Hand-over after visiting the construction-toy brand

The customer sells beam-and-pin building sets from its own web shop. It wants a motorised dinosaur robot kit for children from eight: it walks on two legs, works its jaw, obeys the brand's phone app over Bluetooth, and notices a wall or hand in front of it. Volume is 60,000 kits a year.

It must fit their system:
- Holes lie on a 10 mm grid, 6.7 mm bore, with a 7.8 mm step 1.3 mm deep at each face.
- Beams are 9.8 mm square.
- Cross-shaped axles measure 6.45 mm over the arms, which are 2 mm thick.
- Powered units must also attach in the brand's other builds.

Targets:
- No wider than 200 mm, the lane on their play mat.
- At most 650 g with cells.
- No rigid loose piece over 170 mm, the length of the carton's tray.
- Built and taken apart by hand, at most 50 N for each pin or peg.
- Stays standing when the power is cut.
- Three AA cells, 4.5 V, 4 W in steady running, two hours of play.
- Indoor use, in dry winter rooms and humid summer ones.
- EN 71-1 and EN IEC 62115.

Kits go out by parcel and get dropped, so allow for 0.8 m falls in the carton. Most returns on earlier sets were for electrics that arrived dead, lost small hardware and joints too tight or too loose. The customer wants those three dealt with.

It will retail near €89. We need to be at €20 packed, ex works.

Our maker is a general toy manufacturer with its own toolroom, moulding, blow moulding, metal pressing, die casting, printing and packing, plus regular suppliers for electronics, motors, springs, textiles and hardware.

The designer's answer:

**What walking asks**

1. **Hip load.** At the 650 g limit the robot weighs 6.4 N. On an 11 mm crank that is 6.4 × 0.011 = 0.07 N m. With pin friction and a dragging tail I take 0.09 N m, still to be tested. The other case is a jammed leg with the motor stalled.

2. **One motor for both legs.** A motor for each leg would allow steering. The leg gearmotor is 52 mm long, so two end to end across the hips need 104 mm where the trunk has 30.2 mm between its frames. That adds 74 mm to a 176 mm robot: 250 mm, against a 200 mm lane. It also adds a motor and a driver to a €20 kit. One motor therefore turns a common hip axle with two cranks half a turn apart, and the robot can't steer.

3. **A worm at the hip.** With a spur train, only the small friction of motor and gears would keep the robot standing without power. A single-start worm, module 1 on a 20 mm pitch diameter, has a lead angle of atan(3.14/62.8) = 2.9°, so it holds once friction exceeds about 0.05. The price is efficiency, which I put at 14%.
   - Speed: 8000 rpm / 40 / 20 = 10 rpm, unloaded.
   - Torque: 1.5 mN m × 40 × 0.70 × 20 × 0.14 = 0.12 N m rated, and 0.31 N m from the 4 mN m stall. Walking asks 0.09.
   - Worm thrust at stall: 0.31 / 0.010 = 31 N. Two 9 mm pegs hold the worm's cage, with about 90 N by estimate, but only 90 × 0.04 / 0.10 = 36 N in the loosest pair, before creep.
   - Hip axle, if one leg takes everything: 310 × 2 / 29 = 21 MPa in torsion. The crank's 28 N, 15 mm outside the frame, adds 28 × 15 / 15 = 28 MPa in bending. Together that is √(28² + 3 × 21²) = 46 MPa, against about 65 MPa at acetal's yield. The effect of the sharp inner corners and of repeated stalls has still to be worked out.
   - Its surface moves at 3.4 mm/s, so it runs straight in the frames' holes, without bought bearings.

4. **Room for damp nylon.** The worm is 29.5 mm long between faces 30.2 mm apart. With the cage pushed home and the nylon swollen, about 0.3 mm of play remains.

**Legs that stay in the lane**

5. **Layers.** The rods sit in 10 mm layers from the middle: inner rods, frames, rockers, links, legs. The crank drives a twin rod that carries the leg; a rocker with 40 mm between its pivots guides its top and swings the arm through a link. The leg layer lies at 50 mm, the leg splays 23 mm and the foot adds 14.9 mm: 87.9 mm a side.

6. **Ankles.** They are set by hand and held by friction. I estimate 0.15 N m against 0.07 N m in walking. A driven ankle would need another linkage on each side.

**A jaw without a heavy head**

7. **Jaw motor in the tail.** In the head, the 17 g motor alone would move about 220 mm forward and take 37 N mm from the moment that keeps the tail down. It stands between the tail rods with the battery box below, and a 360 mm flexible shaft drives the throat. The shaft is rated 0.12 N m; the motor gives 4 mN m × 40 × 0.70 = 0.11 N m at stall. That is too close for a guessed efficiency: I must measure the stall torque and, if need be, take a stronger shaft.

8. **Lifted, not geared.** An off-centre rod on the throat gear lifts the chin, and the jaw falls open by its own weight. That needs about 0.002 N m by estimate.

9. **Tail in two lengths.** One rod from the pelvis to the tail's wheels would be 183 mm, too long for the tray. A 153.3 mm rod each side and a short tip rod replace it. Two gears at the tip roll on the floor.

**Joints a child can undo**

10. **Ribs that spring.** A solid pin with a tight fit would pass on every 0.03 mm of moulding scatter as force. Anchor pins and the rods' hollow pegs therefore have 6.6 mm shanks that clear the 6.7 mm bore; only low ribs grip. Estimates are 28 N for a peg, 25 N for an anchor pin, and 12 N on and 35 N off for a pivot pin. Each colour shrinks differently, so its fit is measured separately.

**Electrics that arrive alive**

11. **Four closed units.** The two gearmotors, the skull and the battery box are screwed shut and tested before packing; the rest goes in bags.

12. **Sensing.** An infrared sensor reads dark surfaces badly. Two 16 mm ultrasonic transducers, 27 mm apart, serve as eyes.

13. **Battery door.** Two hooks and one screw close it, so it needs a tool. The screw stays captive in the door and can't get lost.

14. **Current.** Each motor has a 0.35 A resettable fuse, and the firmware stops a motor that draws over 0.55 A for a second. In steady running it must also hold the two together to 0.82 A, by slowing the jaw; that limit isn't in the model yet.

**How the pieces are made**

- Rods, frames, legs, claws, jaws, skull, motor cradle, battery case: injection-moulded ABS. Most rods are cored 3 mm deep from both faces, leaving side walls of 1.0 to 1.2 mm. Slides form the holes that run across.
- Motor cases, battery lid and door, body plates: moulded polycarbonate, for toughness and a view inside.
- Pins, axles, kit gears, ring gears, carriers: moulded acetal. The anchor pin is used 50 times a kit, 3 million a year, so its mould makes eight at a time.
- Worm, planets, motor pinions: moulded PA6.
- Battery contacts: stamped spring steel, nickel-plated.
- Gearmotors: 120,000 a year carry their own moulds, so the gearing is made here and the plain 130-size motor is bought. Two planetary stages, 6.67 and 6, give 40:1.
- Bought: motors, capacitors, strain reliefs, transducers, flexible shaft, switch, plugs, leads, screws, O-ring tyre, cells. Both circuit boards are FR4.

**Leads**

Three keyed plugs enter the battery box from below. The sensor's plug has a different key from the motors'. The leg motor's spare lead is coiled beside the tail; the sensor lead runs through the trunk.

**Order of building**

1. Right frames, cross rods, leg motor, head frame, skull. The sensor lead goes in now, because its plug won't pass later.
2. Hip axle and gear, left frames, second crank; then worm, cage and worm axle.
3. Belly wheel, tail, jaw motor, battery box.
4. Throat gears, flexible shaft, jaws.
5. Neck, rockers, arms, legs, feet, plates, plugs.

For service, the door opens with one screw, and every kit joint pulls apart.

**Check against the brief**

- Kit grid: met for rods and frames, with 9.8 mm sections and 6.7 mm holes 10 mm apart, missed by the crank, knee, ankle, heel and toe holes, the plates' pegs, and the leg motor's rear pegs and holes, which lie 22.2 mm from its front pegs. Will the customer accept that in these special pieces? If not, they must be laid out again in 10 mm steps and the gait worked out anew. Axles and use in other builds: met; the axles measure 6.45 mm over 2 mm arms, and both gearmotors and the battery box carry standard pegs and holes, though one rod can't take the leg motor's front and rear pegs together.
- Width 200 mm: met, 175.8 mm over the feet.
- Mass 650 g: to be tested; estimate 550 g.
- Loose piece 170 mm: met, 153.3 mm.
- 50 N a joint: missed in the tightest gears and worm cages, to be tested in the other joints. The worm cage takes about 45 N a peg, but with 0.03 mm of scatter on hole and peg alike their grip of 0.10 mm may grow to 0.16 mm, and the force to 45 × 0.16 / 0.10 = 72 N. These pegs must be springier too, and the loosest pair must still hold the worm's 31 N once the plastic has crept. Gears take about 30 N on their axles, but the tightest may reach 60 N. The pads that grip in their bores must be springier, not lower: with 0.03 mm of scatter on bore and axle alike, lower pads would barely touch in the loosest gears. The wall behind them is about 1.0 mm in the small gear and 1.6 mm in the big one, so a spring has to be worked out for each, and trial mouldings must show that these still hold.
- Standing without power: to be tested; it rests on worm and ankle friction.
- 4.5 V: met, 3 × 1.5 V in series. 4 W steady: to be tested. The fuses are sized to hold (2 × 0.35 + 0.06) × 4.5 = 3.4 W. A firmware limit of 0.55 A a motor would by itself let up to 5.2 W pass, so the firmware must also hold the two motors together to 0.82 A, (0.82 + 0.06) × 4.5 = 4.0 W; the jaw needs little of that, so the leg motor keeps its 0.55 A. A double stall draws 8 W for up to a second.
- Two hours: to be tested. Walking takes about 0.9 × 1.15/4 = 0.26 A in the leg motor, before idle current and electronics.
- Humidity: 0.3 mm of worm play left by estimate; to be tested.
- Walking, jaw movement, app control, obstacle sensing, fewer returns, EN IEC 62115, 0.8 m drops: to be tested.
- EN 71-1: missed at the jaw, otherwise to be tested. The lifter's force rises near the top of its stroke, and so stiff a rod can't give way. It must become springy enough to bend away from a trapped finger; its stiffness has to be worked out against the jaw's weight, and the jaw then needs a finger-pinch test.
- 60,000 a year: not shown for every mould. The anchor pin's makes 3,000,000 / 8 = 375,000 shots, one every 84 s round the clock, which so small a piece allows; the other moulds' cavities have to be planned.
- €20: not costed. One leg motor, plain bought motors and repeated pieces serve it.

Trade-offs I accept: it walks straight only, at roughly 4 to 7 mm/s, leaning back about 20° on its tail; whether the customer counts that as walking on two legs is still to be asked. Ankle friction may vary from 0.10 to 0.20 N m. Pieces on a single pin can be twisted by hand. The pinion and first planets are both PA6, so their wear needs a life test.

The model below has neither the springy lifter, the springier gear pads and cage pegs nor the motors' shared current limit. I won't release it for toolmaking until all four are in, the kit is costed and the customer has answered on the grid and the tail.

design.py (build123d, millimetres) builds the pieces and their assembly, and ends with product, the parts list, where each made piece names the folder of its shop programs. Its other words: bodies: what moves as one, the first standing still; joins: how the copies of a body hold; joints: a tree, each at 0 in the pose drawn; flexible: thin and springy; stops: copies that meet at the end of a range; loops: pins that close a linkage; couples: gears, screws, belts and cables; followers: pushed along until they touch; cables: drawn only; order: each copy with the way it comes from, and how far; show: about six seconds of the product at work; yearly: how many are made in a year; spec: the ratings, loads, sizes and flows of such a product; drives: what moves each axis; balances: it walks, flies, swims or balances. Part 1 of 3:

FILE: design.py
"""Walking dinosaur, built from a pin-and-rod robot kit: two gearmotors, an ultrasonic skull and a Bluetooth battery box."""
import math

from build123d import *


# ---- The kit's grid
PITCH = 10
BAR = 9.8  # section of every rod: 0.2 of play between layers
HALF = BAR / 2
DRAFT = 1
BORE, MOUTH, MOUTH_DEPTH = 6.7, 7.8, 1.3  # the standard hole and the step at each end; holes, pegs and pins are moulded to 0.03 either way
LEAD_IN, LAND = (0.05, 1.1), 2.5  # from the step to the bore, a side and long; a blind hole is then parallel for so long
PEG, PEG_LENGTH, PEG_BORE, PEG_FLOOR = BORE - 0.1, 6, 4.7, 0.5  # the shank of a peg or pin clears the hole: only its ribs touch, and the tube springs under them
PEG_RIBS, PIN_RIBS = BORE + 0.1, BORE + 0.16  # a peg goes in and out with about 28 N, the slit end of a pin with 25 N
DRAWN_BORE, DRAWN_RIBS = 4.4, BORE + 0.08  # a drafted peg of polycarbonate has a thicker wall and lower ribs, for the same force
RIB_WIDTH, RIB_FLANK, SLIT = 0.7, 25, 1
JOURNAL = BORE - 0.25  # runs in the standard hole
FLANGE = 7.4  # a pin's collar and snap beads lie in the holes' steps, with more play than its journal has
END_HOLE_DEPTH = 9.4
POCKET_FLOOR, POCKET_EDGE, POCKET_RING, POCKET_WEB = 1.9, 3.64, 5.02, 4.1  # coring between the holes, from the rod's middle
POCKET_DRAFT = 2.6
AXLE, AXLE_RIB = JOURNAL, 2  # cross axle: over the ribs, and a rib's thickness
SOCKET, SOCKET_RIB = AXLE + 0.1, 2.06  # the cross bore clears it, and drives it by the flanks
SOCKET_GRIP, GRIP_LENGTH, GRIP_RAMP = 0.1, 1, (0.15, 0.35)  # only short pads grip it, so that a gear goes on and off with about 30 N
GEAR_GRIPS, HUB_GRIPS = (-4, 4), (1, 4.5)  # where the pads lie: from a gear's middle, and down from the mouth of a motor's hub
SCREW, PILOT, SCREW_CLEAR, SCREW_HEAD = 2.2, 1.8, 2.4, 4.2  # tapping screws of the electric units

# ---- Rods, cell by cell: z a hole along the mould's pull, y a hole across it, - no hole; then the two ends
RODS = {
    "rod_2": ("zz", "flat", "flat"),
    "rod_3": ("zzz", "round", "round"),
    "rod_5": ("zzzzz", "flat", "flat"),
    "rod_7": ("zzzzzzz", "round", "round"),
    "dual_rod": ("zyzyz", "flat", "flat"),
    "peg_rod": ("zyzyz", "peg", "peg"),
    "tip_rod": ("zyzy", "peg", "flat"),  # it ends between the tail's two gears, so that they reach the floor
    "cross_rod": ("-z-", "hole", "hole"),
    "jaw_bar": ("-zzz-", "hole", "hole"),
    "neck_rod": ("yz-", "peg", "hole"),
    "converter": ("z", "peg", "flat"),
    "tail_rod": ("zy" * 7 + "z", "stub", "flat"),
}
STUB_LENGTH = 3.5
BENT_HOLES, BEND = (7, 2), 60.5  # the bent rod locks the tail to the pelvis
FRAME_SPAN, LONG_SPAN = 40, 90  # between the corner holes of the frames
POST_END, POST_DEPTH = 16, 8.4
POST_NOTCH, POST_SEAM = (2.4, 3.7, 1), (0.7, 0.2)  # notches in its end: from, to, deep; the seam across its side: wide, deep
POST_PEG_LENGTH = 9  # the two pegs hold the cage with about 90 N; the worm pushes it with 31 N at stall
TWIN_CRANK = (40, -5)  # crank hole of the twin rod, from its rocker hole

# ---- Gears
MODULE, BIG_TEETH, SMALL_TEETH, BACKLASH = 1, 40, 20, 0.25
PRESSURE_ANGLE = 20
CRANK = 11  # radius of the big gear's two pin holes
WORM_PITCH_D, WORM_LENGTH, WORM_WEB = 20, 29.5, 2  # it keeps end play with its cage pushed home and its nylon swollen
WORM_BOSS = 0.4  # its hub stands so far out at each end, and takes the thrust on a small ring
WORM_LEAD = math.pi * MODULE
WORM_CORING = (4.8, 6.6)  # radii of the pocket in each end
PULLEY_D, PULLEY_RIM, TYRE_BORE, TYRE_CORD, TYRE_STRETCH = 21, 2.4, 19, 3, 0.5
LIFTER_LENGTH, LIFTER_SPAN, LIFTER_ROOT = 34, 4.8, 10

# ---- Planetary gearing, the same in both motors, with z from the motor's face toward the output
SUN_TEETH, SUN_SHIFT, PLANETS = 9, 0.3, 3
FAST = dict(module=0.4, planet=21, ring=51, z0=2.9, z1=5.7, pin=2.4, disc=17)
SLOW = dict(module=0.5, planet=18, ring=45, z0=7.5, z1=10.4, pin=3, disc=19)
GATE_WELL = (1.7, 0.4)  # across and deep: it keeps the gate's scar under a planet's face
FAST_RATIO, SLOW_RATIO = (1 + stage["ring"] / SUN_TEETH for stage in (FAST, SLOW))  # 40 : 1 in all
RING_D, RING_FLOOR, RING_TOP, RING_COLLAR = 26.4, 2.7, 12.7, 3
PINION_COLLAR = (4.6, 1.9, 2.6)  # across, from and to: it takes the gate, below the mesh
HUB_D, HUB_TOP, SOCKET_DEPTH = 10, 21, 8
THRUST_BOSS, NOSE_D = (12.4, 0.3), 13  # the output carrier's boss, across and high; the round case's nose keeps leads off the hub
CAN_D, CAN_FLATS, CAN_LENGTH, CAN_TAIL, CAN_NOSE, SHAFT_D = 20, 15, 25, 2, 1.7, 2  # 130-size motor
SHAFT_FLAT = 0.7  # from the axis; it keys the pinion
TAG_X, CORE_D = 7.5, 1.5  # the motor's two tags, and each core of its lead
CASE_WALL, CASE_WIDTH = 1.5, 29.6
CASE_TOP = RING_TOP + CASE_WALL
CRADLE_FRONT, CRADLE_BACK, CAP_LUG, CAP_RIM = -11, -21, 3, 4
CASE_SCREWS = [(12.2, -12.2), (-12.2, 12.2)]
CASE_PEG_Z, LEAD_HOLE, LEAD_WAY = 6.2, (-9.8, 0), 3.4
COLLAR = (6.4, 4.4, 1.6)  # strain relief on each lead: across, over its flats, long
BOX_X, BOX_SEAM = (-20, 30), -2.5  # the jaw motor's box
BOX_FLOOR = -CAN_LENGTH - CAN_TAIL - CASE_WALL
BOX_HOLES, BOX_SCREWS = (5, 25), [(-16, 10.8), (20, 0)]

# ---- Legs and claws
KNEE, ANKLE = (42, -19.5, 11), (86, -9, 23)  # from the hip's plate hole; the leg splays outward
SHIN_END, GUSSET_T = (86, -3), 2
GUSSET = [(58.5, -13.3, -7.5), (60, -12.7, 0.8), (74, -7.5, 2.4), (85, -3.4, 1.4)]  # x, and the two edges of the web on the shin
KNEE_WIDTH, LIMB_WIDTH, LIMB_HEIGHT = 8, 8.4, 7.6
TOE, HEEL = (-19, -17.3), (19, 1.8)  # middles of the claw's two rings
CLAW = [(-17.5, -12.6), (-13.5, -12.6), (-2.2, 13), (1.5, 13.3), (11.4, 6.5), (17.5, 6.5), (17.5, -2.9), (7.4, -2.9), (-11.5, -22), (-17.5, -22)]
CLAW_POCKET = [(-13.2, -14.3), (-1.4, 12), (1.2, 12.2), (11.1, 5.4), (13.6, 5.4), (13.6, -1.8), (6.9, -1.8), (-12, -20.9), (-13.2, -20.9)]

# ---- Jaws: x forward from the hinge, z from the jaw's flat back toward its teeth
JAW_WALL, JAW_BACK, JAW_BOSS, JAW_TOP = 2.2, 1.8, 5.6, 20
UPPER_HINGE, LOWER_HINGE = 6, 11.4
UPPER_BELT, LOWER_BELT = (1.6, 1.4, 1), (10, 2.4, 0.3)  # height of the crease round a jaw, and how far front and sides draw in toward its back
UPPER_PLAN = [(0, 28.9), (12, 28.9), (44.5, 26.6), (49.6, 16), (52.6, 4)]
LOWER_PLAN = [(0, 32.6), (10, 32.6), (44, 28.2), (49.6, 18), (52.4, 8)]
UPPER_SIDE = [(-7, 11), (3, 11), (8.5, 5), (13, 8.8), (15, 8.8), (20, 4.6), (25, 8.8), (26, 8.8), (31.4, 4.6), (36.4, 8.8), (37.4, 8.8), (41.6, 4.8)]
UPPER_FRONT = [(0, 4.6), (4.8, 9.4), (5.6, 9.4), (10.5, 4.6), (15.4, 9.4), (16.2, 9.4), (20.8, 4.6), (25.2, 9.2), (30, 9.2)]
LOWER_SIDE = [(-7, 16), (3, 16), (8, 10.5), (15, 10.9), (18.2, 14.4), (19, 14.4), (25.4, 12.2), (28.2, 16.2), (29, 16.2), (35.6, 13.8), (38.2, 17.9), (39, 17.9), (44, 14.6)]
LOWER_FRONT = [(0, 12.6), (4.6, 17), (5.4, 17), (11.5, 12.4), (17.2, 16.6), (18, 16.6), (23.5, 13), (30, 14.6)]
UPPER_BOSS, LOWER_BOSS = (25.1, 29.1), (29.1, 35)
CHIN_LEDGE = 35  # the lifter bears on the chin from here forward
JAW_PIN_D, JAW_PIN_GRIP = 8.2, 10  # the pin's sleeve, and how far it stands out
LOWER_EYE = JAW_PIN_D + 0.3

# ---- Skull
SKULL_W, SKULL_H, SKULL_LENGTH, SKULL_WALL, SKULL_TAPER = 58, 31, 41, 1.6, 1.5
FACE_W, FACE_H, FACE_DEPTH, FACE_FLOOR = 52.5, 25, 6.8, -3.6
EYE_X, EYE_MOUTH, EYE_THROAT = 13.5, 18.8, 13.2
TRANSDUCER_D, TRANSDUCER_H = 16, 12
SKULL_FOOT, SKULL_PIN_Z, SKULL_PAD = 15.8, 32, 4.3
SKULL_SCREWS = [(0, 8), (0, -8)]
SENSOR_BOARD, BOARD_T, SENSOR_LEAD, SENSOR_PAD_PITCH = (46, 22), 1.6, 3.4, 3.6

# ---- Body plate: s along the short edge, t away from it, n outward; each rail is three points (s, t, n) of the outer face
PLATE_T = 1.4
PLATE_RAILS = [
    [(-11.5, 0, 7), (13, 0, 7), (38.5, 0, 7)],
    [(-16.5, 10.5, 6.4), (12, 15, 6), (38.7, 19, 5.4)],
    [(-24.5, 19, 3.2), (10, 31, 2), (38.7, 35, 1.2)],
    [(-36, 28.3, -2.8), (2, 46, -4), (37.5, 49.6, -5.4)],
]
PLATE_PEGS, PLATE_PEG_LENGTH = [(25, 43, -9.5), (-21, 31, -5.5)], 4.5  # the shoulders of the two pegs
PLATE_TUBES, TUBE_D, TUBE_LENGTH = (0, 30), 9.8, 8
PLATE_WINDOW = (7.2, 3)  # in the outer face over each socket, open to the short edge

# ---- Battery box: x from its front, z up from the face with the ports
BATTERY_L, BATTERY_W, BATTERY_H, BATTERY_WALL = 92, 60, 19.9, 1.6
DOOR_LIP, LID_LIP, COVER_T = 5, 15.5, 1.4
END_WALL, BATTERY_EDGE = 3.4, 2.2
HOOK_Y, HOOK_Z, HOOK_X = (24.7, 27), (2.2, 3.3), (1.2, 3.9, 5.3)  # two hooks hold the door's front in windows of the case: their tip and their post
DOOR_SCREW_X, DOOR_TAB, DOOR_WELL, DOOR_BOSS = 67.6, 7.2, 1.9, 3.1  # one sunk screw holds its rear
DOOR_HOLE, DOOR_NECK, DOOR_SCREW = 1.9, (1.6, 6), 10.5  # the door keeps that screw by its neck
THREAD_ROOM = (2.7, 7.8)  # across and deep: the unscrewed thread lies free in it, behind the door
CELL_D, CELL_LENGTH, CELL_PITCH, CELL_Z = 14.3, 50.3, 15, 8.8  # IEC LR6, AA
BAY_X, BAY_W, BAY_LIP, FINGER_X = (7.1, 61.9), 45.6, 2, (38, 54)
SIDE_PEGS, SIDE_PEG_LENGTH, SIDE_PEG_WEB, BATTERY_WAIST = (18, 38, 58), 4, 1.2, 10.2  # the side pegs and the two front sockets lie on the waist
PORT_X, PORT_PITCH, PORT_D = 83, 17, 9
KEY_W, KEY_R, MOTOR_KEYS, SENSOR_KEYS = 1.4, 5.1, (180, 90), (180, 60)  # a plug fits one way, and only its own kind of port
BOARD_X, BOARD_Z, CONTROL_BOARD = 77.4, 15, (25.4, 43.6)
LAMP_AT, LAMP_HOLE = (85.9, 6.7), 2.1  # the status lamp shines through the board and the smoked lid
BOARD_SCREWS, LID_SCREWS = [(72, 8.8), (72, -8.8)], [(31, 25.6), (31, -25.6)]
SWITCH_AT, PLUS_PAD, MINUS_PAD = (68.2, 15.6), (72.8, 19.6), (66.6, -19)
SWITCH_TABS, SWITCH_TRAVEL, SWITCH_H, LID_PEGS = 8.2, 2, 4.7, (13.8, 73.8)
CONTACT_T, CONTACT_W, CONTACT_Z, WING = 0.3, 9.6, (1.6, 18.3), 1.2  # its wings lie in slots between a ledge and the lid
TONGUE_W, TONGUE_ROOT, TONGUE_GAP, TONGUE_RADIUS = 4, 16.8, 0.8, 1.2  # its crown bears on the cell's axis, with 2 to 7 N on cells of 49.2 to 50.5
TONGUE_ANGLE, RAMP_ANGLE, RAMP_LENGTH = 21, 25, 2.6  # up to the crown, and down again behind the bay's lip to lead the cell in
TONGUE_LENGTH = (TONGUE_ROOT - CELL_Z - (2 * TONGUE_RADIUS + CONTACT_T) * math.sin(math.radians(TONGUE_ANGLE))) / math.cos(math.radians(TONGUE_ANGLE))
TONGUE_SLOT, CONTACT_CORNER = 12.6, 0.5
WIRE_HOLE, WIRE_ASIDE, WIRE_HOLE_Z = 1.5, 4.2, 17

X, Y, Z = Vector(1, 0, 0), Vector(0, 1, 0), Vector(0, 0, 1)
UP, DOWN = (Align.CENTER, Align.CENTER, Align.MIN), (Align.CENTER, Align.CENTER, Align.MAX)
CUT = Mode.SUBTRACT


def place(origin, x_dir=X, z_dir=Z):
    return Plane(origin=origin, x_dir=x_dir, z_dir=z_dir).location


def facing(origin, z_dir):
    """A place for something round: its z along z_dir."""
    return place(origin, Y if abs(Vector(z_dir).X) > 0.9 else X, z_dir)


def polar(radius, degrees):
    return Vector(radius * math.cos(math.radians(degrees)), radius * math.sin(math.radians(degrees)))


def lean(height, degrees=DRAFT):
    return abs(height) * math.tan(math.radians(degrees))


# ======== Features that many pieces share
def outline(points, plane=Plane.XY):
    return plane * Face(Wire.make_polygon([(*p, 0) for p in points]))


def turned(profile):
    """A solid of revolution about z from (radius, z) corners."""
    return Solid.revolve(outline(profile, Plane.XZ), 360, Axis.Z)


def post(x, y, d, z0, z1, degrees=DRAFT):
    """A drafted boss, d across at z0."""
    return Pos(x, y) * turned([(0, z0), (d / 2, z0), (d / 2 - lean(z1 - z0, degrees), z1), (0, z1)])


def pilot(x, y, mouth, floor):
    """The cored hole that a tapping screw forms its thread in."""
    return post(x, y, PILOT + 0.1, mouth, floor, 0.7)


def pin_hole(x, y, d, z0, z1):
    return Pos(x, y) * turned([(0, z0), (d / 2, z0), (d / 2, z1), (0, z1)])


def block(x0, x1, y0, y1, z0, z1, radius=0, degrees=DRAFT):
    """A drafted block, of the given size at z0 and smaller toward z1."""
    wires = []
    for z, less in ((z0, 0), (z1, lean(z1 - z0, degrees))):
        face = outline([(x0 + less, y0 + less), (x1 - less, y0 + less), (x1 - less, y1 - less), (x0 + less, y1 - less)], Plane.XY.offset(z))
        wires.append((face.fillet_2d(radius - less, face.vertices()) if radius else face).outer_wire())
    return Solid.make_loft(wires, ruled=True)


def hole_mouth():
    """From the standard hole's bore out through a face at z = 0."""
    r, m, (wider, long) = BORE / 2, MOUTH / 2, LEAD_IN
    return [(r, -MOUTH_DEPTH - long), (r + wider, -MOUTH_DEPTH), (m - lean(MOUTH_DEPTH, 2.5), -MOUTH_DEPTH), (m + lean(0.3, 2.5), 0.3), (0, 0.3)]


def stepped_hole(length=BAR):
    """The standard hole along z, through a rod that lies about z = 0."""
    half = [(r, length / 2 + z) for r, z in hole_mouth()]
    return turned([(r, -z) for r, z in half[::-1]] + half)


def blind_hole(depth):
    """The standard hole, down from a face at z = 0."""
    r, parallel = BORE / 2, MOUTH_DEPTH + LEAD_IN[1] + LAND
    deep = [(r - lean(depth - parallel), -depth)] if depth > parallel else []
    return turned([(0, -depth), *deep, (r, -min(depth, parallel)), *hole_mouth()])


def ribs(z0, z1, across=PEG_RIBS, angles=(0, 120, 240)):
    """A few low ribs along z, with sloping flanks and led in at both ends; their crests are parts of one cylinder."""
    crest, depth = across / 2, 0.4
    half = RIB_WIDTH / 2 + depth / math.tan(math.radians(RIB_FLANK))
    wedge = prism(outline([(crest - depth, -half), (crest, -RIB_WIDTH / 2), (crest + 0.1, 0), (crest, RIB_WIDTH / 2), (crest - depth, half)]), z0, z1)
    barrel = Rot(0, 0, 180) * turned([(0, z0), (crest - 0.15, z0), (crest, z0 + 0.4), (crest, z1 - 0.4), (crest - 0.15, z1), (0, z1)])
    return [Rot(0, 0, angle) * (wedge & barrel) for angle in angles]


def peg(length=PEG_LENGTH, root=0.3):
    """A hollow, ribbed peg with a lead-in, up from a face at z = 0."""
    r, b = PEG / 2, PEG_BORE / 2
    body = turned([(0, -root), (r, -root), (r, length - 0.4), (r - 0.15, length), (b, length), (b - lean(length), PEG_FLOOR), (0, PEG_FLOOR)])
    further = ribs(PEG_LENGTH, length - 0.1, PEG_RIBS - 0.05) if length > PEG_LENGTH + 2 else []
    return body.fuse(*ribs(MOUTH_DEPTH + 0.4, min(length, PEG_LENGTH) - 0.1), *further)


def drawn_peg(length=PEG_LENGTH, root=0.3):
    """A peg that the mould leaves along its axis: its shank is drafted, and its ribs run down to the root."""
    r, b, tip = PEG / 2, DRAWN_BORE / 2, PEG / 2 - lean(length, 0.8)
    body = turned([(0, -root), (r, -root), (r, 0), (tip, length - 0.4), (tip - 0.1, length), (b, length), (b - lean(length), PEG_FLOOR), (0, PEG_FLOOR)])
    return body.fuse(*ribs(-root, min(length, PEG_LENGTH) - 0.1, DRAWN_RIBS))


def cross_bore(more=0):
    return cross(SOCKET + more, SOCKET_RIB + more).face()


def grips(*heights):
    """At each height two pads, in opposite arms of a cross bore and led in from both sides; their crests are parts of one cylinder."""
    crest, half, (deeper, long) = (AXLE - SOCKET_GRIP) / 2, GRIP_LENGTH / 2, GRIP_RAMP
    band = turned([(crest, -half), (crest + deeper, -half - long), (crest + deeper, half + long), (crest, half)])
    pads = band & block(-RIB_WIDTH / 2, RIB_WIDTH / 2, -HALF, HALF, -HALF, HALF, degrees=0)
    return [Pos(0, 0, z) * pad for z in heights for pad in pads.solids()]


def cross(span, rib):
    with BuildSketch() as section:
        Rectangle(span + 1, rib)
        Rectangle(rib, span + 1)
        Circle(span / 2, mode=Mode.INTERSECT)
    return section.sketch


def gear_outline(teeth, module, tip, root, thickness, turn=0):
    """Involute teeth between two radii, the first on +x; thickness at the pitch circle. Below the base circle the flanks are radial."""
    pitch, alpha = teeth * module / 2, math.radians(PRESSURE_ANGLE)
    base = pitch * math.cos(alpha)

    def half(radius):
        roll = math.acos(min(base / radius, 1))
        return math.degrees(thickness / (2 * pitch) + math.tan(alpha) - alpha - math.tan(roll) + roll)

    start, edges = max(base, root), []
    flank = (start, start + 0.4 * (tip - start), tip)
    for k in range(teeth):
        at = turn + k * 360 / teeth
        rise, fall = ([polar(r, at + way * half(r)) for r in flank] for way in (-1, 1))
        foot, heel, ahead = (polar(root, a) for a in (at - half(start), at + half(start), at + 360 / teeth - half(start)))
        edges += [Edge.make_three_point_arc(*rise), Edge.make_line(rise[2], fall[2]), Edge.make_three_point_arc(*fall[::-1]), Edge.make_line(heel, ahead)]
        if root < base:
            edges += [Edge.make_line(foot, rise[0]), Edge.make_line(fall[0], heel)]
    return Face(Wire(edges))


def prism(face, z0, z1):
    return Solid.extrude(Pos(0, 0, z0) * face, (0, 0, z1 - z0))


# ======== Rods and frames
def both_faces(room, standing):
    """Coring from both faces of a rod: a drafted room, less what stands in it."""
    pockets = [solid for solid in room.cut(*standing).solids() if solid.volume > 6]
    return pockets + [solid.mirror(Plane.XY) for solid in pockets]


def island(x0, x1, y0, y1):
    return block(x0, x1, y0, y1, POCKET_FLOOR - 0.2, HALF + 0.4, degrees=POCKET_DRAFT)


def ring(x, y, radius=POCKET_RING):
    return post(x, y, 2 * radius, POCKET_FLOOR - 0.2, HALF + 0.4, POCKET_DRAFT)


def coring(x0, x1, y0, y1, holes, islands=()):
    """The pockets between the rings round a rod's holes, with a web from each ring to the next."""
    w = POCKET_WEB / 2
    webs = [island(a[0] - w, b[0] + w, a[1] - w, b[1] + w) for a in holes for b in holes if a < b and math.dist(a, b) == PITCH]
    return both_faces(block(x0, x1, y0, y1, POCKET_FLOOR, HALF + 0.2, degrees=-POCKET_DRAFT), [ring(*p) for p in holes] + webs + list(islands))


def rod_ends(kind):
    cells, *ends = RODS[kind]
    return list(zip(ends, (facing((-HALF, 0, 0), -X), facing(((len(cells) - 1) * PITCH + HALF, 0, 0), X))))


def rod(kind):
    cells, first, _ = RODS[kind]
    span = (len(cells) - 1) * PITCH
    upright = [(k * PITCH, 0) for k, c in enumerate(cells) if c == "z"]
    across = [facing((k * PITCH, 0, 0), Y) for k, c in enumerate(cells) if c == "y"]
    with BuildPart() as part:
        with BuildSketch():
            with Locations((span / 2, 0)):
                SlotOverall(span + BAR, BAR) if first == "round" else Rectangle(span + BAR, BAR)
        extrude(amount=HALF, both=True, taper=DRAFT)
        if len(upright) > 1:
            sleeves = [spot * pin_hole(0, 0, BAR - 0.1, -HALF, HALF) for spot in across]
            add(coring(upright[0][0], upright[-1][0], -POCKET_EDGE, POCKET_EDGE, upright, sleeves), mode=CUT)
        add([Pos(*p) * stepped_hole() for p in upright] + [spot * stepped_hole() for spot in across], mode=CUT)
        for end, spot in rod_ends(kind):
            if end == "hole":
                add(spot * blind_hole(END_HOLE_DEPTH), mode=CUT)
            elif end in ("peg", "stub"):
                add(spot * peg(PEG_LENGTH if end == "peg" else STUB_LENGTH))
    return part.part


def make_rod_2():
    return rod("rod_2")


def make_rod_3():
    return rod("rod_3")


def make_rod_5():
    return rod("rod_5")


def make_rod_7():
    return rod("rod_7")


def make_dual_rod():
    return rod("dual_rod")


def make_peg_rod():
    return rod("peg_rod")


def make_tip_rod():
    return rod("tip_rod")


def make_cross_rod():
    return rod("cross_rod")


def make_jaw_bar():
    return rod("jaw_bar")


def make_neck_rod():
    return rod("neck_rod")


def make_converter():
    return rod("converter")


def make_tail_rod():
    return rod("tail_rod")


def make_bent_rod():
    corner, extra = (BENT_HOLES[0] - 1) * PITCH, BENT_HOLES[1] * PITCH
    arms = [(Pos(), corner), (Pos(corner, 0) * Rot(0, 0, -BEND) * Pos(extra, 0) * Rot(0, 0, 180), extra)]
    with BuildPart() as part:
        with BuildSketch():
            with BuildLine():
                Polyline((0, 0), (corner, 0), arms[1][0].position)
                offset(amount=HALF)
            make_face()
        extrude(amount=HALF, both=True, taper=DRAFT)
        for spot, span in arms:
            holes = [(x, 0) for x in range(0, span + 1, PITCH)]
            add([spot * pocket for pocket in coring(0, span - PITCH, -POCKET_EDGE, POCKET_EDGE, holes)], mode=CUT)
            add([spot * Pos(*p) * stepped_hole() for p in holes[:-1]], mode=CUT)
        add(Pos(corner, 0) * stepped_hole(), mode=CUT)
    return part.part


LONG_PEGS = [facing((-HALF, y, 0), -X) for y in (0, FRAME_SPAN)]
LONG_END_HOLES = [facing((LONG_SPAN + HALF, y, 0), X) for y in (0, FRAME_SPAN)]
SQUARE_PEGS = LONG_PEGS + [facing((x, FRAME_SPAN + HALF, 0), Y) for x in (0, FRAME_SPAN)]
SQUARE_END_HOLES = [facing((x, -HALF, 0), -Y) for x in (0, FRAME_SPAN)]


def frame(span, pegs, end_holes):
    grid = [(x, y) for x in range(0, span + 1, PITCH) for y in range(0, FRAME_SPAN + 1, PITCH) if x in (0, span) or y in (0, FRAME_SPAN)]
    blank = [p for p in grid if any((spot.position - Vector(p)).length < PITCH / 2 for spot in end_holes)]
    holes = [p for p in grid if p not in blank]
    e = POCKET_EDGE
    islands = [island(e, span - e, e, FRAME_SPAN - e)] + [island(x - PITCH, x + PITCH, y - PITCH, y + PITCH) for x, y in blank]
    with BuildPart() as part:
        add([block(-HALF, span + HALF, -HALF, FRAME_SPAN + HALF, 0, way * HALF) for way in (1, -1)])
        add([block(HALF, span - HALF, HALF, FRAME_SPAN - HALF, 0, way * PITCH, degrees=-DRAFT) for way in (1, -1)], mode=CUT)
        add(coring(-e, span + e, -e, FRAME_SPAN + e, holes, islands), mode=CUT)
        add([Pos(*p) * stepped_hole() for p in holes] + [spot * blind_hole(END_HOLE_DEPTH) for spot in end_holes], mode=CUT)
        add([spot * peg() for spot in pegs])
    return part.part


def make_long_frame():
    return frame(LONG_SPAN, LONG_PEGS, LONG_END_HOLES)


def make_square_frame():
    return frame(FRAME_SPAN, SQUARE_PEGS, SQUARE_END_HOLES)


TWIN_DIMPLES = [facing((-HALF, y, 0), -X) for y in (0, -PITCH)]  # shallow marks, not sockets: the first two holes lie right behind them


def make_twin_rod():
    """Two rods side by side that carry a leg: rocker hole at the origin, crank hole at the far end."""
    holes = [(x, y) for x in range(0, TWIN_CRANK[0], PITCH) for y in (0, -PITCH)]
    x, y = TWIN_CRANK
    webs = [island(x - PITCH, x + PITCH, y - POCKET_WEB / 2, y + POCKET_WEB / 2)]
    with BuildPart() as part:
        add([block(-HALF, TWIN_CRANK[0] + HALF, -PITCH - HALF, HALF, 0, way * HALF) for way in (1, -1)])
        add(coring(0, x + POCKET_EDGE, -PITCH - POCKET_EDGE, POCKET_EDGE, holes + [TWIN_CRANK], webs), mode=CUT)
        add([Pos(*p) * stepped_hole() for p in holes + [TWIN_CRANK]], mode=CUT)
        add([spot * pin_hole(0, 0, FLANGE, 0.3, -0.45) for spot in TWIN_DIMPLES], mode=CUT)
    return part.part


POST_PEG = facing((-HALF, 0, 0), -X)


def make_cage_post():
    (y0, y1, deep), (wide, sunk) = POST_NOTCH, POST_SEAM
    with BuildPart() as part:
        add([block(-HALF, POST_END, -HALF, HALF, 0, way * HALF) for way in (1, -1)])
        add([Pos(x, 0, HALF) * blind_hole(POST_DEPTH) for x in (0, PITCH)], mode=CUT)  # toward the worm
        add([block(POST_END - deep, POST_END + 1, *sorted((side * y0, side * y1)), way * 0.6, way * PITCH, degrees=-DRAFT) for side in (1, -1) for way in (1, -1)], mode=CUT)
        extrude(outline([(PITCH / 2 - wide, -HALF - sunk), (PITCH / 2, sunk - HALF), (PITCH / 2 + wide, -HALF - sunk)], Plane.XZ), PITCH, both=True, mode=CUT)
        add(POST_PEG * peg(POST_PEG_LENGTH))
    return part.part


# ======== Pins and axles: each lies along x
ON_X = facing((0, 0, 0), X)
SEAT = (PITCH - BAR) / 2 + MOUTH_DEPTH  # from the plane between two layers to the floor of a hole's step
TIP = PEG - 0.3
PIVOT_END = BAR  # the bead stays 0.3 clear of the next layer, which sweeps over it
PIVOT_ROOT, PIVOT_PLAY = 2, 0.1  # where its slits begin, and the end play at collar and bead
ANKLE_END, ANKLE_GRIP = 13.5, 2.4
JAW_PIN_TIP = UPPER_BOSS[0] - PEG_LENGTH


def hollow_pin(profile):
    """A tube from its (x, diameter) corners; its bore is drafted from both ends."""
    start, end, r = profile[0][0], profile[-1][0], PEG_BORE / 2
    points = [(x, d / 2) for x, d in profile] + [(end, r), ((start + end) / 2, r - lean((end - start) / 2, 0.6)), (start, r)]
    return Solid.revolve(outline(points), 360, Axis.X)


def both_ends(half):
    return [(-x, d) for x, d in half[::-1]] + half


def slit(root, tip, turn=0):
    """A drafted slit right across a pin, from its root out through the tip."""
    return ON_X * Rot(0, 0, turn) * block(-SLIT / 2, SLIT / 2, -HALF, HALF, root, tip + math.copysign(0.1, tip - root), degrees=-DRAFT)


def end_ribs(tip):
    """The four ribs on the two sprung halves of a pin's end."""
    way = math.copysign(1, tip)
    return [facing((tip, 0, 0), way * X) * rib for rib in ribs(-3.1, -0.1, PIN_RIBS, (45, 135, 225, 315))]


ANCHOR_SLITS = [(way * (SEAT + 0.1), way * PEG_LENGTH) for way in (1, -1)]
PIVOT_SLITS = [(way * PIVOT_ROOT, way * PIVOT_END, turn) for way in (1, -1) for turn in (0, 90)]
ANKLE_SLITS = [(way * (ANKLE_END - PEG_LENGTH + SEAT), way * ANKLE_END) for way in (1, -1)]
JAW_PIN_SLITS = [(UPPER_BOSS[0] - SEAT, JAW_PIN_TIP)]


def make_anchor_pin():
    """Each end is slit down to the collar, and springs into its hole."""
    with BuildPart() as part:
        add(hollow_pin(both_ends([(SEAT, FLANGE), (SEAT, PEG), (PEG_LENGTH - 0.4, PEG), (PEG_LENGTH, TIP)])))
        add(end_ribs(PEG_LENGTH) + end_ribs(-PEG_LENGTH))
        add([slit(*row) for row in ANCHOR_SLITS], mode=CUT)
    return part.part


def make_pivot_pin():
    """A layer turns on each end, between the collar and a bead on four sprung fingers: it snaps on with about 12 N, and off with 35."""
    collar, catch = SEAT - PIVOT_PLAY, PITCH - SEAT + PIVOT_PLAY / 2
    with BuildPart() as part:
        add(hollow_pin(both_ends([(collar, FLANGE), (collar, JOURNAL), (catch, JOURNAL), (catch + 0.25, FLANGE), (catch + 0.45, FLANGE), (PIVOT_END, JOURNAL)])))
        add([slit(*row) for row in PIVOT_SLITS], mode=CUT)
    return part.part


def make_ankle_pin():
    """Its slit ends grip the two claws and its middle the leg, so that a foot stays as it is set."""
    with BuildPart() as part:
        add(hollow_pin(both_ends([(ANKLE_END - 0.4, PEG), (ANKLE_END, TIP)])))
        add([ON_X * rib for rib in ribs(-ANKLE_GRIP / 2, ANKLE_GRIP / 2, PIN_RIBS)])
        add(end_ribs(ANKLE_END) + end_ribs(-ANKLE_END))
        add([slit(*row) for row in ANKLE_SLITS], mode=CUT)
    return part.part


def make_jaw_pin():
    """x from the middle of the head. Its shoulder lands on the upper jaw; the lower jaw turns on the plain sleeve beyond, where nothing can pinch it."""
    shoulder, end = UPPER_BOSS[1], LOWER_BOSS[1] + JAW_PIN_GRIP
    with BuildPart() as part:
        add(hollow_pin([(JAW_PIN_TIP, TIP), (JAW_PIN_TIP + 0.4, PEG), (shoulder, PEG), (shoulder, JAW_PIN_D - 0.4), (shoulder + 0.3, JAW_PIN_D), (end, JAW_PIN_D)]))
        add([Pos(JAW_PIN_TIP + PEG_LENGTH, 0) * rib for rib in end_ribs(-PEG_LENGTH)] + [ON_X * rib for rib in ribs(shoulder - 2.8, shoulder - 0.4)])
        add([slit(*row) for row in JAW_PIN_SLITS], mode=CUT)
    return part.part


def cross_bar(x0, x1, span=AXLE):
    """A cross section between two planes, its ribs drafted from the middle and its ends led in."""
    r, t, less = span / 2, AXLE_RIB / 2, lean(span / 2, 0.6)
    quarter = [(r + 0.5, t), (t, t), (t - less, r + 0.5)]
    points = quarter + [(-a, b) for a, b in quarter[::-1]]
    bar = Solid.extrude(outline(points + [(-a, -b) for a, b in points], Plane.YZ.offset(x0)), (x1 - x0, 0, 0))
    return bar & Solid.revolve(outline([(x0, 0), (x0 + 0.1, r - 0.5), (x0 + 0.7, r), (x1 - 0.7, r), (x1 - 0.1, r - 0.5), (x1, 0)]), 360, Axis.X)


def axle(length):
    with BuildPart() as part:
        add(cross_bar(-length / 2, length / 2))
    return part.part


def make_axle_35():
    return axle(35)


def make_axle_60():
    return axle(60)


def make_axle_70():
    return axle(70)


LIFTER_PEG = facing((-MOUTH_DEPTH, 0, 0), -X)


def make_lifter():
    """An axle with a peg at one end: it stands in the throat gear, its collar on the floor of the hole's step, and lifts the chin. Its root has the full section."""
    full, slim = AXLE / 2, LIFTER_SPAN / 2
    taper = Solid.revolve(outline([(-0.8, 0), (-0.8, full), (LIFTER_ROOT, full), (LIFTER_ROOT + 4, slim), (LIFTER_LENGTH - 0.7, slim), (LIFTER_LENGTH, slim - 0.5), (LIFTER_LENGTH, 0)]), 360, Axis.X)
    with BuildPart() as part:
        add(cross_bar(-3, LIFTER_LENGTH + 3, PITCH) & (Rot(45, 0, 0) * taper))
        add(LIFTER_PEG * pin_hole(0, 0, FLANGE, -1, 0))
        add(LIFTER_PEG * peg(PEG_LENGTH + 1))
    return part.part


# ======== Gears, worm and wheel
def kit_gear(teeth, face_radius, land):
    """Teeth that are rounded off toward both faces, so that they mesh in line or at right angles."""
    pitch = teeth * MODULE / 2
    tip, root = pitch + MODULE, pitch - 1.25 * MODULE

    def both(half):
        return turned([(0, -half[-1][1]), *[(r, -z) for r, z in half[::-1]], *half, (0, half[-1][1])])

    crown = both([(tip - 0.02, land), (tip - 0.9, land + 1.3), (face_radius + 0.8, HALF - 0.1)])
    blades = prism(gear_outline(teeth, MODULE, tip + 0.1, face_radius - 0.2, math.pi * MODULE / 2 - BACKLASH), -PITCH, PITCH) & crown
    return blades + both([(root, land - 0.4), (face_radius + 0.3, HALF - 1.4), (face_radius, HALF)])


def make_big_gear():
    cranks, studs = [(CRANK, 0), (-CRANK, 0)], [(0, 12.4), (0, -12.4)]
    dish = post(0, 0, 28.6, HALF + 0.2, POCKET_FLOOR)
    with BuildPart() as part:
        add(kit_gear(BIG_TEETH, 15.6, 1.8))
        add(both_faces(dish, [ring(0, 0), *[ring(*p) for p in cranks], *[ring(*p, 2.6) for p in studs], island(-CRANK, CRANK, -1.5, 1.5)]), mode=CUT)
        add([Pos(*p) * stepped_hole() for p in cranks] + [pin_hole(*p, 3, -PITCH, PITCH) for p in studs], mode=CUT)
        extrude(cross_bore(), PITCH, both=True, mode=CUT)
        add(grips(*GEAR_GRIPS))
    return part.part


def make_small_gear():
    with BuildPart() as part:
        add(kit_gear(SMALL_TEETH, 6.8, 2.2))
        add(both_faces(post(0, 0, 11.8, HALF + 0.2, POCKET_FLOOR), [ring(0, 0, 4.4)]), mode=CUT)
        extrude(cross_bore(), PITCH, both=True, mode=CUT)
        add(grips(*GEAR_GRIPS))
    return part.part


def worm_pocket(way):
    """The coring of one end of the worm."""
    (r0, r1), end = WORM_CORING, way * (WORM_LENGTH / 2 + 1)
    less = lean(end, 0.6)
    return turned([(r0 - less, end), (r0, way * WORM_WEB / 2), (r1, way * WORM_WEB / 2), (r1 + less, end)])


def worm_bore(way):
    """One half of the worm's cross bore: it opens from the web, where the pads grip, toward the end."""
    end = way * (WORM_LENGTH / 2 + 1)
    more = 2 * lean(end, 0.6)
    return Solid.make_loft([cross_bore().outer_wire(), Pos(0, 0, end) * cross_bore(more).outer_wire()], ruled=True)


def make_worm():
    """One start, right-handed; the groove crosses +x at z = 0."""
    pitch = WORM_PITCH_D / 2
    root, out, slope = pitch - 1.25 * MODULE, pitch + 1.3 * MODULE, math.tan(math.radians(PRESSURE_ANGLE))
    wide = [(r, WORM_LEAD / 4 + (r - pitch) * slope) for r in (root, out)]
    groove = outline(wide + [(r, -z) for r, z in wide[::-1]], Plane.XZ)
    turn = Solid.sweep(groove, Wire([Edge.make_helix(WORM_LEAD, WORM_LEAD, pitch)]), is_frenet=True)
    end = WORM_LENGTH / 2 - WORM_BOSS
    turns = math.ceil(end / WORM_LEAD)
    with BuildPart() as part:
        add(Rot(0, 0, 45) * turned([(0, -end), (root - 0.1, -end), (pitch + MODULE, 2.2 - end), (pitch + MODULE, end - 2.2), (root - 0.1, end), (0, end)]))
        for k in range(-turns - 1, turns):
            add(Pos(0, 0, (k + 0.25) * WORM_LEAD) * Rot(0, 0, 90) * turn, mode=CUT)
        add(pin_hole(0, 0, sum(WORM_CORING), -WORM_LENGTH / 2, WORM_LENGTH / 2))
        for way in (1, -1):
            add([worm_pocket(way), worm_bore(way)], mode=CUT)
        add(grips(0))
    return part.part


def make_pulley():
    half = [(PULLEY_D / 2, PULLEY_RIM), (8.2, PULLEY_RIM), (7.6, 1), (HUB_D / 2, 1), (HUB_D / 2 - 0.2, HALF), (0, HALF)]
    with BuildPart() as part:
        add(turned([(r, -z) for r, z in half[::-1]] + half))
        Torus((TYRE_BORE + TYRE_STRETCH + TYRE_CORD) / 2, TYRE_CORD / 2, mode=CUT)
        add(stepped_hole(), mode=CUT)
    return part.part


def make_tyre():
    with BuildPart() as part:
        Torus((TYRE_BORE + TYRE_CORD) / 2, TYRE_CORD / 2)
    return part.part


# ======== Legs and claws
LEG_PARTING = [(5.2, 0), (KNEE[0] - 5.2, KNEE[2]), (KNEE[0] + 5.2, KNEE[2]), (ANKLE[0] - 12, ANKLE[2])]  # (x, z) of the leg's middle plane


def splay(x):
    """The z of the leg's middle plane."""
    return sum((z1 - z0) * min(max((x - x0) / (x1 - x0), 0), 1) for (x0, z0), (x1, z1) in zip(LEG_PARTING, LEG_PARTING[1:]))


def limb(start, end, stations):
    """An I section from start to end, as seen along z; stations are (x, z) of its web."""
    slope = (end[1] - start[1]) / (end[0] - start[0])
    w, h, less = LIMB_WIDTH / 2 * math.hypot(1, slope), LIMB_HEIGHT / 2, lean(LIMB_HEIGHT / 2, 1.5)
    top = [(w - less, h), (w - 1.5, h), (w - 1.5 - less, 1.2), (-w + 1.5 + less, 1.2), (-w + 1.5, h), (-w + less, h)]
    shape = [(w, 0), *top, (-w, 0), *[(-a, -b) for a, b in top]]
    return Solid.make_loft([Wire.make_polygon([(x, start[1] + slope * (x - start[0]) + a, z + b) for a, b in shape]) for x, z in stations], ruled=True)


def make_left_leg():
    holes = [(0, k * PITCH) for k in range(3)]
    x, y, z = ANKLE
    with BuildPart() as part:
        with BuildSketch():
            with Locations((0, PITCH)):
                SlotOverall(3 * PITCH, PITCH, rotation=90)
        extrude(amount=HALF, both=True, taper=2)
        add(coring(-POCKET_EDGE, POCKET_EDGE, 0, 2 * PITCH, holes), mode=CUT)
        add(limb((0, 7), KNEE, [(4.2, 0), *LEG_PARTING[:2], (KNEE[0], KNEE[2])]))
        add(limb(KNEE, SHIN_END, [(KNEE[0] + 0.5, KNEE[2]), *LEG_PARTING[2:], (SHIN_END[0], z)]))
        add(Solid.make_loft([outline([(a, -GUSSET_T / 2), (b, -GUSSET_T / 2), (b, GUSSET_T / 2), (a, GUSSET_T / 2)], Plane.YZ).moved(Pos(at, 0, splay(at))).outer_wire() for at, a, b in GUSSET], ruled=True))
        add([block(x - 2.2, x + 2.4, y, SHIN_END[1] + LIMB_WIDTH / 2 + 0.9, z, z + way * (LIMB_HEIGHT / 2 + 0.2)) for way in (1, -1)])
        for (x, y, z), width, d in ((KNEE, KNEE_WIDTH, 11), (ANKLE, BAR, BAR + 0.2)):
            add([post(x, y, d, z, z + way * width / 2, 2) for way in (1, -1)])
            add(Pos(x, y, z) * stepped_hole(length=width), mode=CUT)
        add([Pos(*p) * stepped_hole() for p in holes], mode=CUT)
    return part.part


def make_right_leg():
    with BuildPart() as part:
        add(mirror(make_left_leg(), Plane.XY, mode=Mode.PRIVATE))
    return part.part


CLAW_RINGS = [facing((*p, 0), Y) for p in (TOE, HEEL)]


def make_claw():
    room = Solid.extrude_taper(outline(CLAW_POCKET, Plane.XY.offset(HALF + 0.1)), Z * (POCKET_FLOOR - HALF - 0.1), DRAFT)
    with BuildPart() as part:
        extrude(outline(CLAW), HALF, both=True, taper=DRAFT)
        add(both_faces(room, [ring(0, 0), Rot(0, 0, -35) * island(-PITCH, PITCH, -0.55, 0.55)]), mode=CUT)
        add([spot * pin_hole(0, 0, BAR - 0.1, -HALF, HALF) for spot in CLAW_RINGS])
        add([stepped_hole()] + [spot * stepped_hole() for spot in CLAW_RINGS], mode=CUT)
    return part.part


# ======== Jaws
def mirrored(half):
    """A plan from its +y half."""
    return half + [(x, -y) for x, y in half[::-1]]


def jaw_eyes(hinge, boss):
    """The outer faces of a jaw's two hinge bosses."""
    return [facing((0, way * boss[1], hinge), way * Y) for way in (1, -1)]


def drawn_in(plan, front, side, z):
    """A jaw's plan at a height, with its front and its sides moved inward."""
    shares = [(0, 1)] * (len(plan) - 3) + [(1, 1), (1, 0.4), (1, 0.1)]
    half = [(x - front * a, y - side * b) for (x, y), (a, b) in zip(plan, shares)]
    return outline(mirrored(half), Plane.XY.offset(z)).outer_wire()


def jaw_hollow(plan, boss, belt):
    crease, chin, cheek = belt
    floor, thin = max(1 - JAW_BACK / crease, 0), JAW_WALL - lean(JAW_TOP - crease, 0.8)
    rows = [(JAW_WALL + chin * floor + 0.1, JAW_WALL + cheek * floor + 0.1, JAW_BACK), (JAW_WALL, JAW_WALL, crease + 2), (thin, thin, JAW_TOP + 1)]
    inner = [(x, boss[0] + rows[0][1]) for x in (-PITCH, JAW_BOSS + 0.4)] + plan[1:]
    return Solid.make_loft([drawn_in(inner, *row) for row in rows], ruled=True)


def jaw(plan, side, front, hinge, boss, bore, belt, opening):
    """A toothed U that stands on its flat back; opening is the plan of the window in that back."""
    crease, chin, cheek = belt
    draft, corner, top, r = lean(JAW_TOP - crease, 0.8), side[-1][0], JAW_TOP + 5, JAW_BOSS
    teeth = [(-y, z) for y, z in front[:0:-1]] + front
    with BuildSketch(Plane.XZ) as eye:
        with BuildLine():
            Polyline((-r, hinge), (-r - 0.1, crease), (-2.6, 0), (r - 0.2, 0), (r + 0.1, crease), (r, hinge))
            ThreePointArc((r, hinge), (0, hinge + r), (-r, hinge))
        make_face()
    with BuildPart() as part:
        add(Solid.make_loft([drawn_in(plan, *row) for row in ((chin, cheek, 0), (0, 0, crease), (draft, draft, JAW_TOP))], ruled=True))
        extrude(outline(side + [(corner + 0.5, top), (side[0][0], top)], Plane.XZ), 40, both=True, mode=CUT)
        extrude(outline(teeth + [(front[-1][0], top), (-front[-1][0], top)], Plane.YZ.offset(corner - 0.6)), 20, dir=X, mode=CUT)
        across = [block(-PITCH, PITCH, -boss[1], boss[1], crease, z, degrees=0.8) for z in (-1, top)]
        add((across[0] + across[1]) & Solid.extrude(Pos(0, -40) * eye.sketch.face(), 80 * Y))
        add([jaw_hollow(plan, boss, belt), prism(outline(mirrored(opening)), -1, JAW_BACK)], mode=CUT)
        add([spot * pin_hole(0, 0, bore, boss[0] - boss[1] - 0.4, 0.4) for spot in jaw_eyes(hinge, boss)], mode=CUT)
    return part.part


def make_upper_jaw():
    return jaw(UPPER_PLAN, UPPER_SIDE, UPPER_FRONT, UPPER_HINGE, UPPER_BOSS, BORE, UPPER_BELT, [(-10, UPPER_BOSS[0]), (JAW_BOSS + 0.4, UPPER_BOSS[0]), (14, 23), (39, 21), (44.5, 4)])


def make_lower_jaw():
    return jaw(LOWER_PLAN, LOWER_SIDE, LOWER_FRONT, LOWER_HINGE, LOWER_BOSS, LOWER_EYE, LOWER_BELT, [(-10, LOWER_BOSS[0]), (JAW_BOSS + 0.4, LOWER_BOSS[0]), (38, 25.6), (39, 20), (CHIN_LEDGE, 13)])


# ======== Skull: z runs rearward from the seam between face and shell, y is up
def stadium(width, height, z):
    with BuildSketch(Plane.XY.offset(z)) as section:
        SlotOverall(width, height)
    return section.sketch.face()


def skull_body(wall, start=0):
    """The shell's outside, or with a wall its inside: a tapering stadium with a rounded back."""
    rows = [(start, 0), (SKULL_LENGTH - 6, 0), (SKULL_LENGTH - 3, 0.7), (SKULL_LENGTH - 1, 2.2), (SKULL_LENGTH, 4.5)]
    faces = []
    for k, (z, edge) in enumerate(rows):
        less = 2 * (wall + edge * (1 - wall / 4) + z * math.tan(math.radians(SKULL_TAPER)))
        faces.append(stadium(SKULL_W - less, SKULL_H - less, z - wall * (k > 1) * k / 4))
    return Solid.make_loft([f.outer_wire() for f in faces], ruled=True)


SKULL_HOLES = [facing((x, -SKULL_FOOT, SKULL_PIN_Z), -Y) for x in (-PITCH, PITCH)]
BOARD_SEAT = TRANSDUCER_H - 0.4  # front of the sensor board

def make_skull_shell():
    rear = BOARD_SEAT + BOARD_T
    with BuildPart() as part:
        add(skull_body(0))
        add(block(-9, 9, 12, SKULL_H / 2 + 0.5, 0, 28, radius=1.2))  # crest
        add(block(-15.5, 15.5, -SKULL_FOOT - 0.35, -12, 0, SKULL_PIN_Z + 5, radius=1.2, degrees=0.6))  # foot
        add(skull_body(SKULL_WALL, -1), mode=CUT)
        for x in (-PITCH, PITCH):  # pads for the two pins
            add(block(x - 5, x + 5, -SKULL_FOOT, SKULL_PAD - SKULL_FOOT + 0.1, SKULL_LENGTH, SKULL_PIN_Z - 5.2) & skull_body(0.5))
        for x, y in SKULL_SCREWS:  # screw wells
            add(post(x, y, 7.8, SKULL_LENGTH - 1, rear, 0.8))
            add([post(x, y, 5.3, SKULL_LENGTH + 1, rear + 1.6, 0.8), pin_hole(x, y, SCREW_CLEAR, rear - 1, rear + 2)], mode=CUT)
        add([spot * blind_hole(SKULL_PAD + 0.6) for spot in SKULL_HOLES], mode=CUT)
        add(pin_hole(0, 0, SENSOR_LEAD + 0.2, SKULL_LENGTH - 3, SKULL_LENGTH + 1), mode=CUT)  # the lead's way out
    return part.part


def make_skull_face():
    lip = 2 * SKULL_WALL + 0.4
    with BuildPart() as part:
        loft([stadium(SKULL_W, SKULL_H, 0), stadium(SKULL_W - 1.6, SKULL_H - 1.4, -2.4), stadium(FACE_W, FACE_H, -FACE_DEPTH)], ruled=True)
        loft([outline([(-12, -13), (-10.5, -17.6), (10.5, -17.6), (12, -13)]), outline([(-10, -11.5), (-9.4, -17), (9.4, -17), (10, -11.5)], Plane.XY.offset(0.6 - FACE_DEPTH))])  # muzzle
        extrude(stadium(SKULL_W - lip, SKULL_H - lip, 0), 2)
        extrude(stadium(SKULL_W - lip - 2.6, SKULL_H - lip - 2.6, FACE_FLOOR), 7, taper=-DRAFT, mode=CUT)
        for x in (-EYE_X, EYE_X):
            add(post(x, 0, TRANSDUCER_D + 2.8, FACE_FLOOR - 0.2, 2.4))
            add(Pos(x, 0) * turned([(0, -FACE_DEPTH), (EYE_MOUTH / 2, -FACE_DEPTH), (EYE_THROAT / 2, -1), (EYE_THROAT / 2, -0.4), (TRANSDUCER_D / 2 + 0.1, -0.4), (TRANSDUCER_D / 2 + 0.1, 3), (0, 3)]), mode=CUT)
        nose = [outline([(0, -7.2 - k * 2.6), (7.4 - k * 5.6, -18), (-7.4 + k * 5.6, -18)], Plane.XY.offset(-FACE_DEPTH - 0.05 + k * 2.2)) for k in (0, 1)]
        loft(nose, mode=CUT)
        for x, y in SKULL_SCREWS:
            add(post(x, y, 5.2, FACE_FLOOR - 0.2, BOARD_SEAT))
            add(pilot(x, y, BOARD_SEAT, FACE_FLOOR + 1), mode=CUT)
    return part.part


def make_sensor_board():
    with BuildPart() as part:
        with BuildSketch():
            RectangleRounded(*SENSOR_BOARD, 7)
            with Locations(*SKULL_SCREWS):
                Circle(SCREW_CLEAR / 2, mode=CUT)
        extrude(amount=BOARD_T)
    return part.part


def make_transducer():
    """A can with a mesh front at z = 0."""
    with BuildPart() as part:
        Cylinder(TRANSDUCER_D / 2, TRANSDUCER_H, align=UP)
        Cylinder(EYE_THROAT / 2, 0.4, align=UP, mode=CUT)
        with Locations((0, 0, 0.4)):
            with GridLocations(1.5, 1.5, 7, 7) as mesh:
                spots = [spot for spot in mesh.locations if math.hypot(spot.position.X, spot.position.Y) < 5.6]
        add([spot * Solid.make_box(1, 1, 0.6, Plane((-0.5, -0.5, -0.1))) for spot in spots], mode=CUT)
    return part.part


# ======== Body plates: two pegs toward the inside, two sockets on the short edge
PLATE_SOCKETS = [facing((s, 0, 0), -Y) for s in PLATE_TUBES]


def plate_skin(top, bottom):
    """The three bands between the rails, between two heights above the outer face."""
    curves = [Edge.make_spline([Vector(p) + Z * top for p in rail], parameters=[0, 0.5, 1]) for rail in PLATE_RAILS]
    bands = [Solid.extrude(Face.make_surface_from_curves(a, b), Z * (bottom - top)) for a, b in zip(curves, curves[1:])]
    return bands[0].fuse(*bands[1:])


def plate_windows():
    wide, long = PLATE_WINDOW
    return [block(s - wide / 2, s + wide / 2, -1, long, TUBE_D / 2 + 0.1, PITCH, degrees=-2) for s in PLATE_TUBES]


def make_left_plate():
    r = TUBE_D / 2
    under = plate_skin(-PLATE_T / 2, -30)
    with BuildPart() as part:
        add(plate_skin(0, -PLATE_T))
        for s, spot in zip(PLATE_TUBES, PLATE_SOCKETS):
            web = block(s - r - 0.15, s + r + 0.15, -1, TUBE_LENGTH + 1, 8, 0)
            add((spot * pin_hole(0, 0, TUBE_D, 1, -TUBE_LENGTH - 1) + web) & under & block(s - PITCH, s + PITCH, 0, TUBE_LENGTH + 0.1, 7, -PITCH, degrees=0.8))
        for x, y, z in PLATE_PEGS:
            add(post(x, y, 9.8, z + 12, z, 1.5) & under)
            add(facing((x, y, z), -Z) * drawn_peg(PLATE_PEG_LENGTH))
            add([post(x, y, BORE + 0.4, z + 12, z + 1.2, 1.5), pin_hole(x, y, DRAWN_BORE - 0.2, z - 1, z + 2)], mode=CUT)
        add([spot * (pin_hole(0, 0, BORE, 0, -TUBE_LENGTH - 1) + blind_hole(TUBE_LENGTH / 2)) for spot in PLATE_SOCKETS] + plate_windows(), mode=CUT)
    return part.part


def make_right_plate():
    with BuildPart() as part:
        add(mirror(make_left_plate(), Plane.XY, mode=Mode.PRIVATE))
    return part.part


# ======== Gearmotors: the bought motor is a can and a rotor
def can_outline(more=0):
    with BuildSketch() as section:
        Circle(CAN_D / 2 + more)
        Rectangle(2 * CAN_D, CAN_FLATS + 2 * more, mode=Mode.INTERSECT)
    return section.sketch.face()


def make_motor():
    with BuildPart() as part:
        add(prism(can_outline(), -CAN_LENGTH, 0))
        Cylinder(3, CAN_NOSE, align=UP)
        add(pin_hole(0, 0, 10, -CAN_LENGTH - CAN_TAIL, -CAN_LENGTH))
        with Locations((TAG_X, 0, -CAN_LENGTH), (-TAG_X, 0, -CAN_LENGTH)):
            Box(0.4, 2.4, 1.7, align=DOWN)
        add(pin_hole(0, 0, SHAFT_D + 0.06, -CAN_LENGTH, 2), mode=CUT)
        add(pin_hole(0, 0, 13.4, -CAN_LENGTH + 4, -2), mode=CUT)
    return part.part


def make_rotor():
    with BuildPart() as part:
        add(pin_hole(0, 0, SHAFT_D, -CAN_LENGTH + 0.1, SLOW["z0"] - 0.9))
        add(block(SHAFT_FLAT, SHAFT_D, -SHAFT_D, SHAFT_D, CAN_NOSE + 0.1, PITCH, degrees=0), mode=CUT)
        add(pin_hole(0, 0, 12.8, -CAN_LENGTH + 4.2, -2.2))
    return part.part


def make_capacitor():
    """Lies beside the motor's rear bearing, with a lead to each tag."""
    z = -CAN_LENGTH - 1
    with BuildPart() as part:
        add(facing((0, 6.2, z), X) * pin_hole(0, 0, 1.7, -2, 2))
        for way in (1, -1):
            add(prism(outline([(way * 1.5, 6), (way * (TAG_X - 0.2), 6), (way * (TAG_X - 0.2), 1.2), (way * (TAG_X + 0.2), 1.2), (way * (TAG_X + 0.2), 6.4), (way * 1.5, 6.4)]), z - 0.2, z + 0.2))
    return part.part


def stage_outline(stage, member):
    m = stage["module"]
    teeth = SUN_TEETH if member == "sun" else stage[member]
    tip, root, shift, play = {"sun": (1.1, 0.85, SUN_SHIFT, -0.1), "planet": (0.6, 1.35, -SUN_SHIFT, -0.1), "ring": (0.85, 0.8, -SUN_SHIFT, 0.1)}[member]
    thickness = m * (math.pi / 2 + 2 * shift * math.tan(math.radians(PRESSURE_ANGLE)) + play)
    turn = 180 / teeth if member == "ring" and stage["planet"] % 2 == 0 else 0
    return gear_outline(teeth, m, m * (teeth / 2 + tip), m * (teeth / 2 - root), thickness, turn)


def orbit(stage):
    """Where the planets of a stage stand, each with a gap toward the sun."""
    radius = stage["module"] * (SUN_TEETH + stage["planet"]) / 2
    return [Rot(0, 0, k * 360 / PLANETS) * Pos(radius, 0) * Rot(0, 0, 180 - 180 / stage["planet"]) for k in range(PLANETS)]


def make_pinion():
    with BuildPart() as part:
        add(pin_hole(0, 0, *PINION_COLLAR))
        add(prism(stage_outline(FAST, "sun"), PINION_COLLAR[2], FAST["z1"]))
        with BuildSketch():
            Circle(SHAFT_D / 2 - 0.03)
            with Locations((SHAFT_FLAT - 0.01, 0)):
                Rectangle(SHAFT_D, SHAFT_D, align=(Align.MIN, Align.CENTER), mode=CUT)
        extrude(amount=PITCH, mode=CUT)
    return part.part


def gate_radius(stage):
    """Half way between a planet's bore and its roots."""
    return (stage["pin"] + stage["module"] * (stage["planet"] - 2.7)) / 4


def planet(stage):
    with BuildPart() as part:
        add(prism(stage_outline(stage, "planet"), stage["z0"], stage["z1"]))
        Cylinder(stage["pin"] / 2 + 0.08, 3 * PITCH, mode=CUT)
        add(post(gate_radius(stage), 0, GATE_WELL[0], stage["z1"], stage["z1"] - GATE_WELL[1], 10), mode=CUT)
    return part.part


def make_fast_planet():
    return planet(FAST)


def make_slow_planet():
    return planet(SLOW)


def planet_pins(stage):
    return [pin_hole(spot.position.X, spot.position.Y, stage["pin"], stage["z1"] + 0.5, stage["z0"] + 0.2) for spot in orbit(stage)]


def make_sun_carrier():
    """Carries the fast planets, and is the sun of the slow stage."""
    z0, z1 = FAST["z1"] + 0.2, SLOW["z0"] - 0.2
    with BuildPart() as part:
        add(pin_hole(0, 0, FAST["disc"], z0, z1))
        add(planet_pins(FAST))
        add(prism(stage_outline(SLOW, "sun"), z1, SLOW["z1"]))
        add(pin_hole(0, 0, SHAFT_D + 0.16, z0 - 1, z1 - 0.5), mode=CUT)
    return part.part


def make_output_carrier():
    z0, z1, (boss, high) = SLOW["z1"] + 0.2, RING_TOP - 0.2, THRUST_BOSS
    with BuildPart() as part:
        add(pin_hole(0, 0, SLOW["disc"], z0, z1 - high))
        add(pin_hole(0, 0, boss, z1 - high, z1))
        add(planet_pins(SLOW))
        add(post(0, 0, HUB_D, z1, HUB_TOP))
        add(prism(cross_bore(), HUB_TOP - SOCKET_DEPTH, HUB_TOP + 1), mode=CUT)
        add(grips(*[HUB_TOP - depth for depth in HUB_GRIPS]))
    return part.part
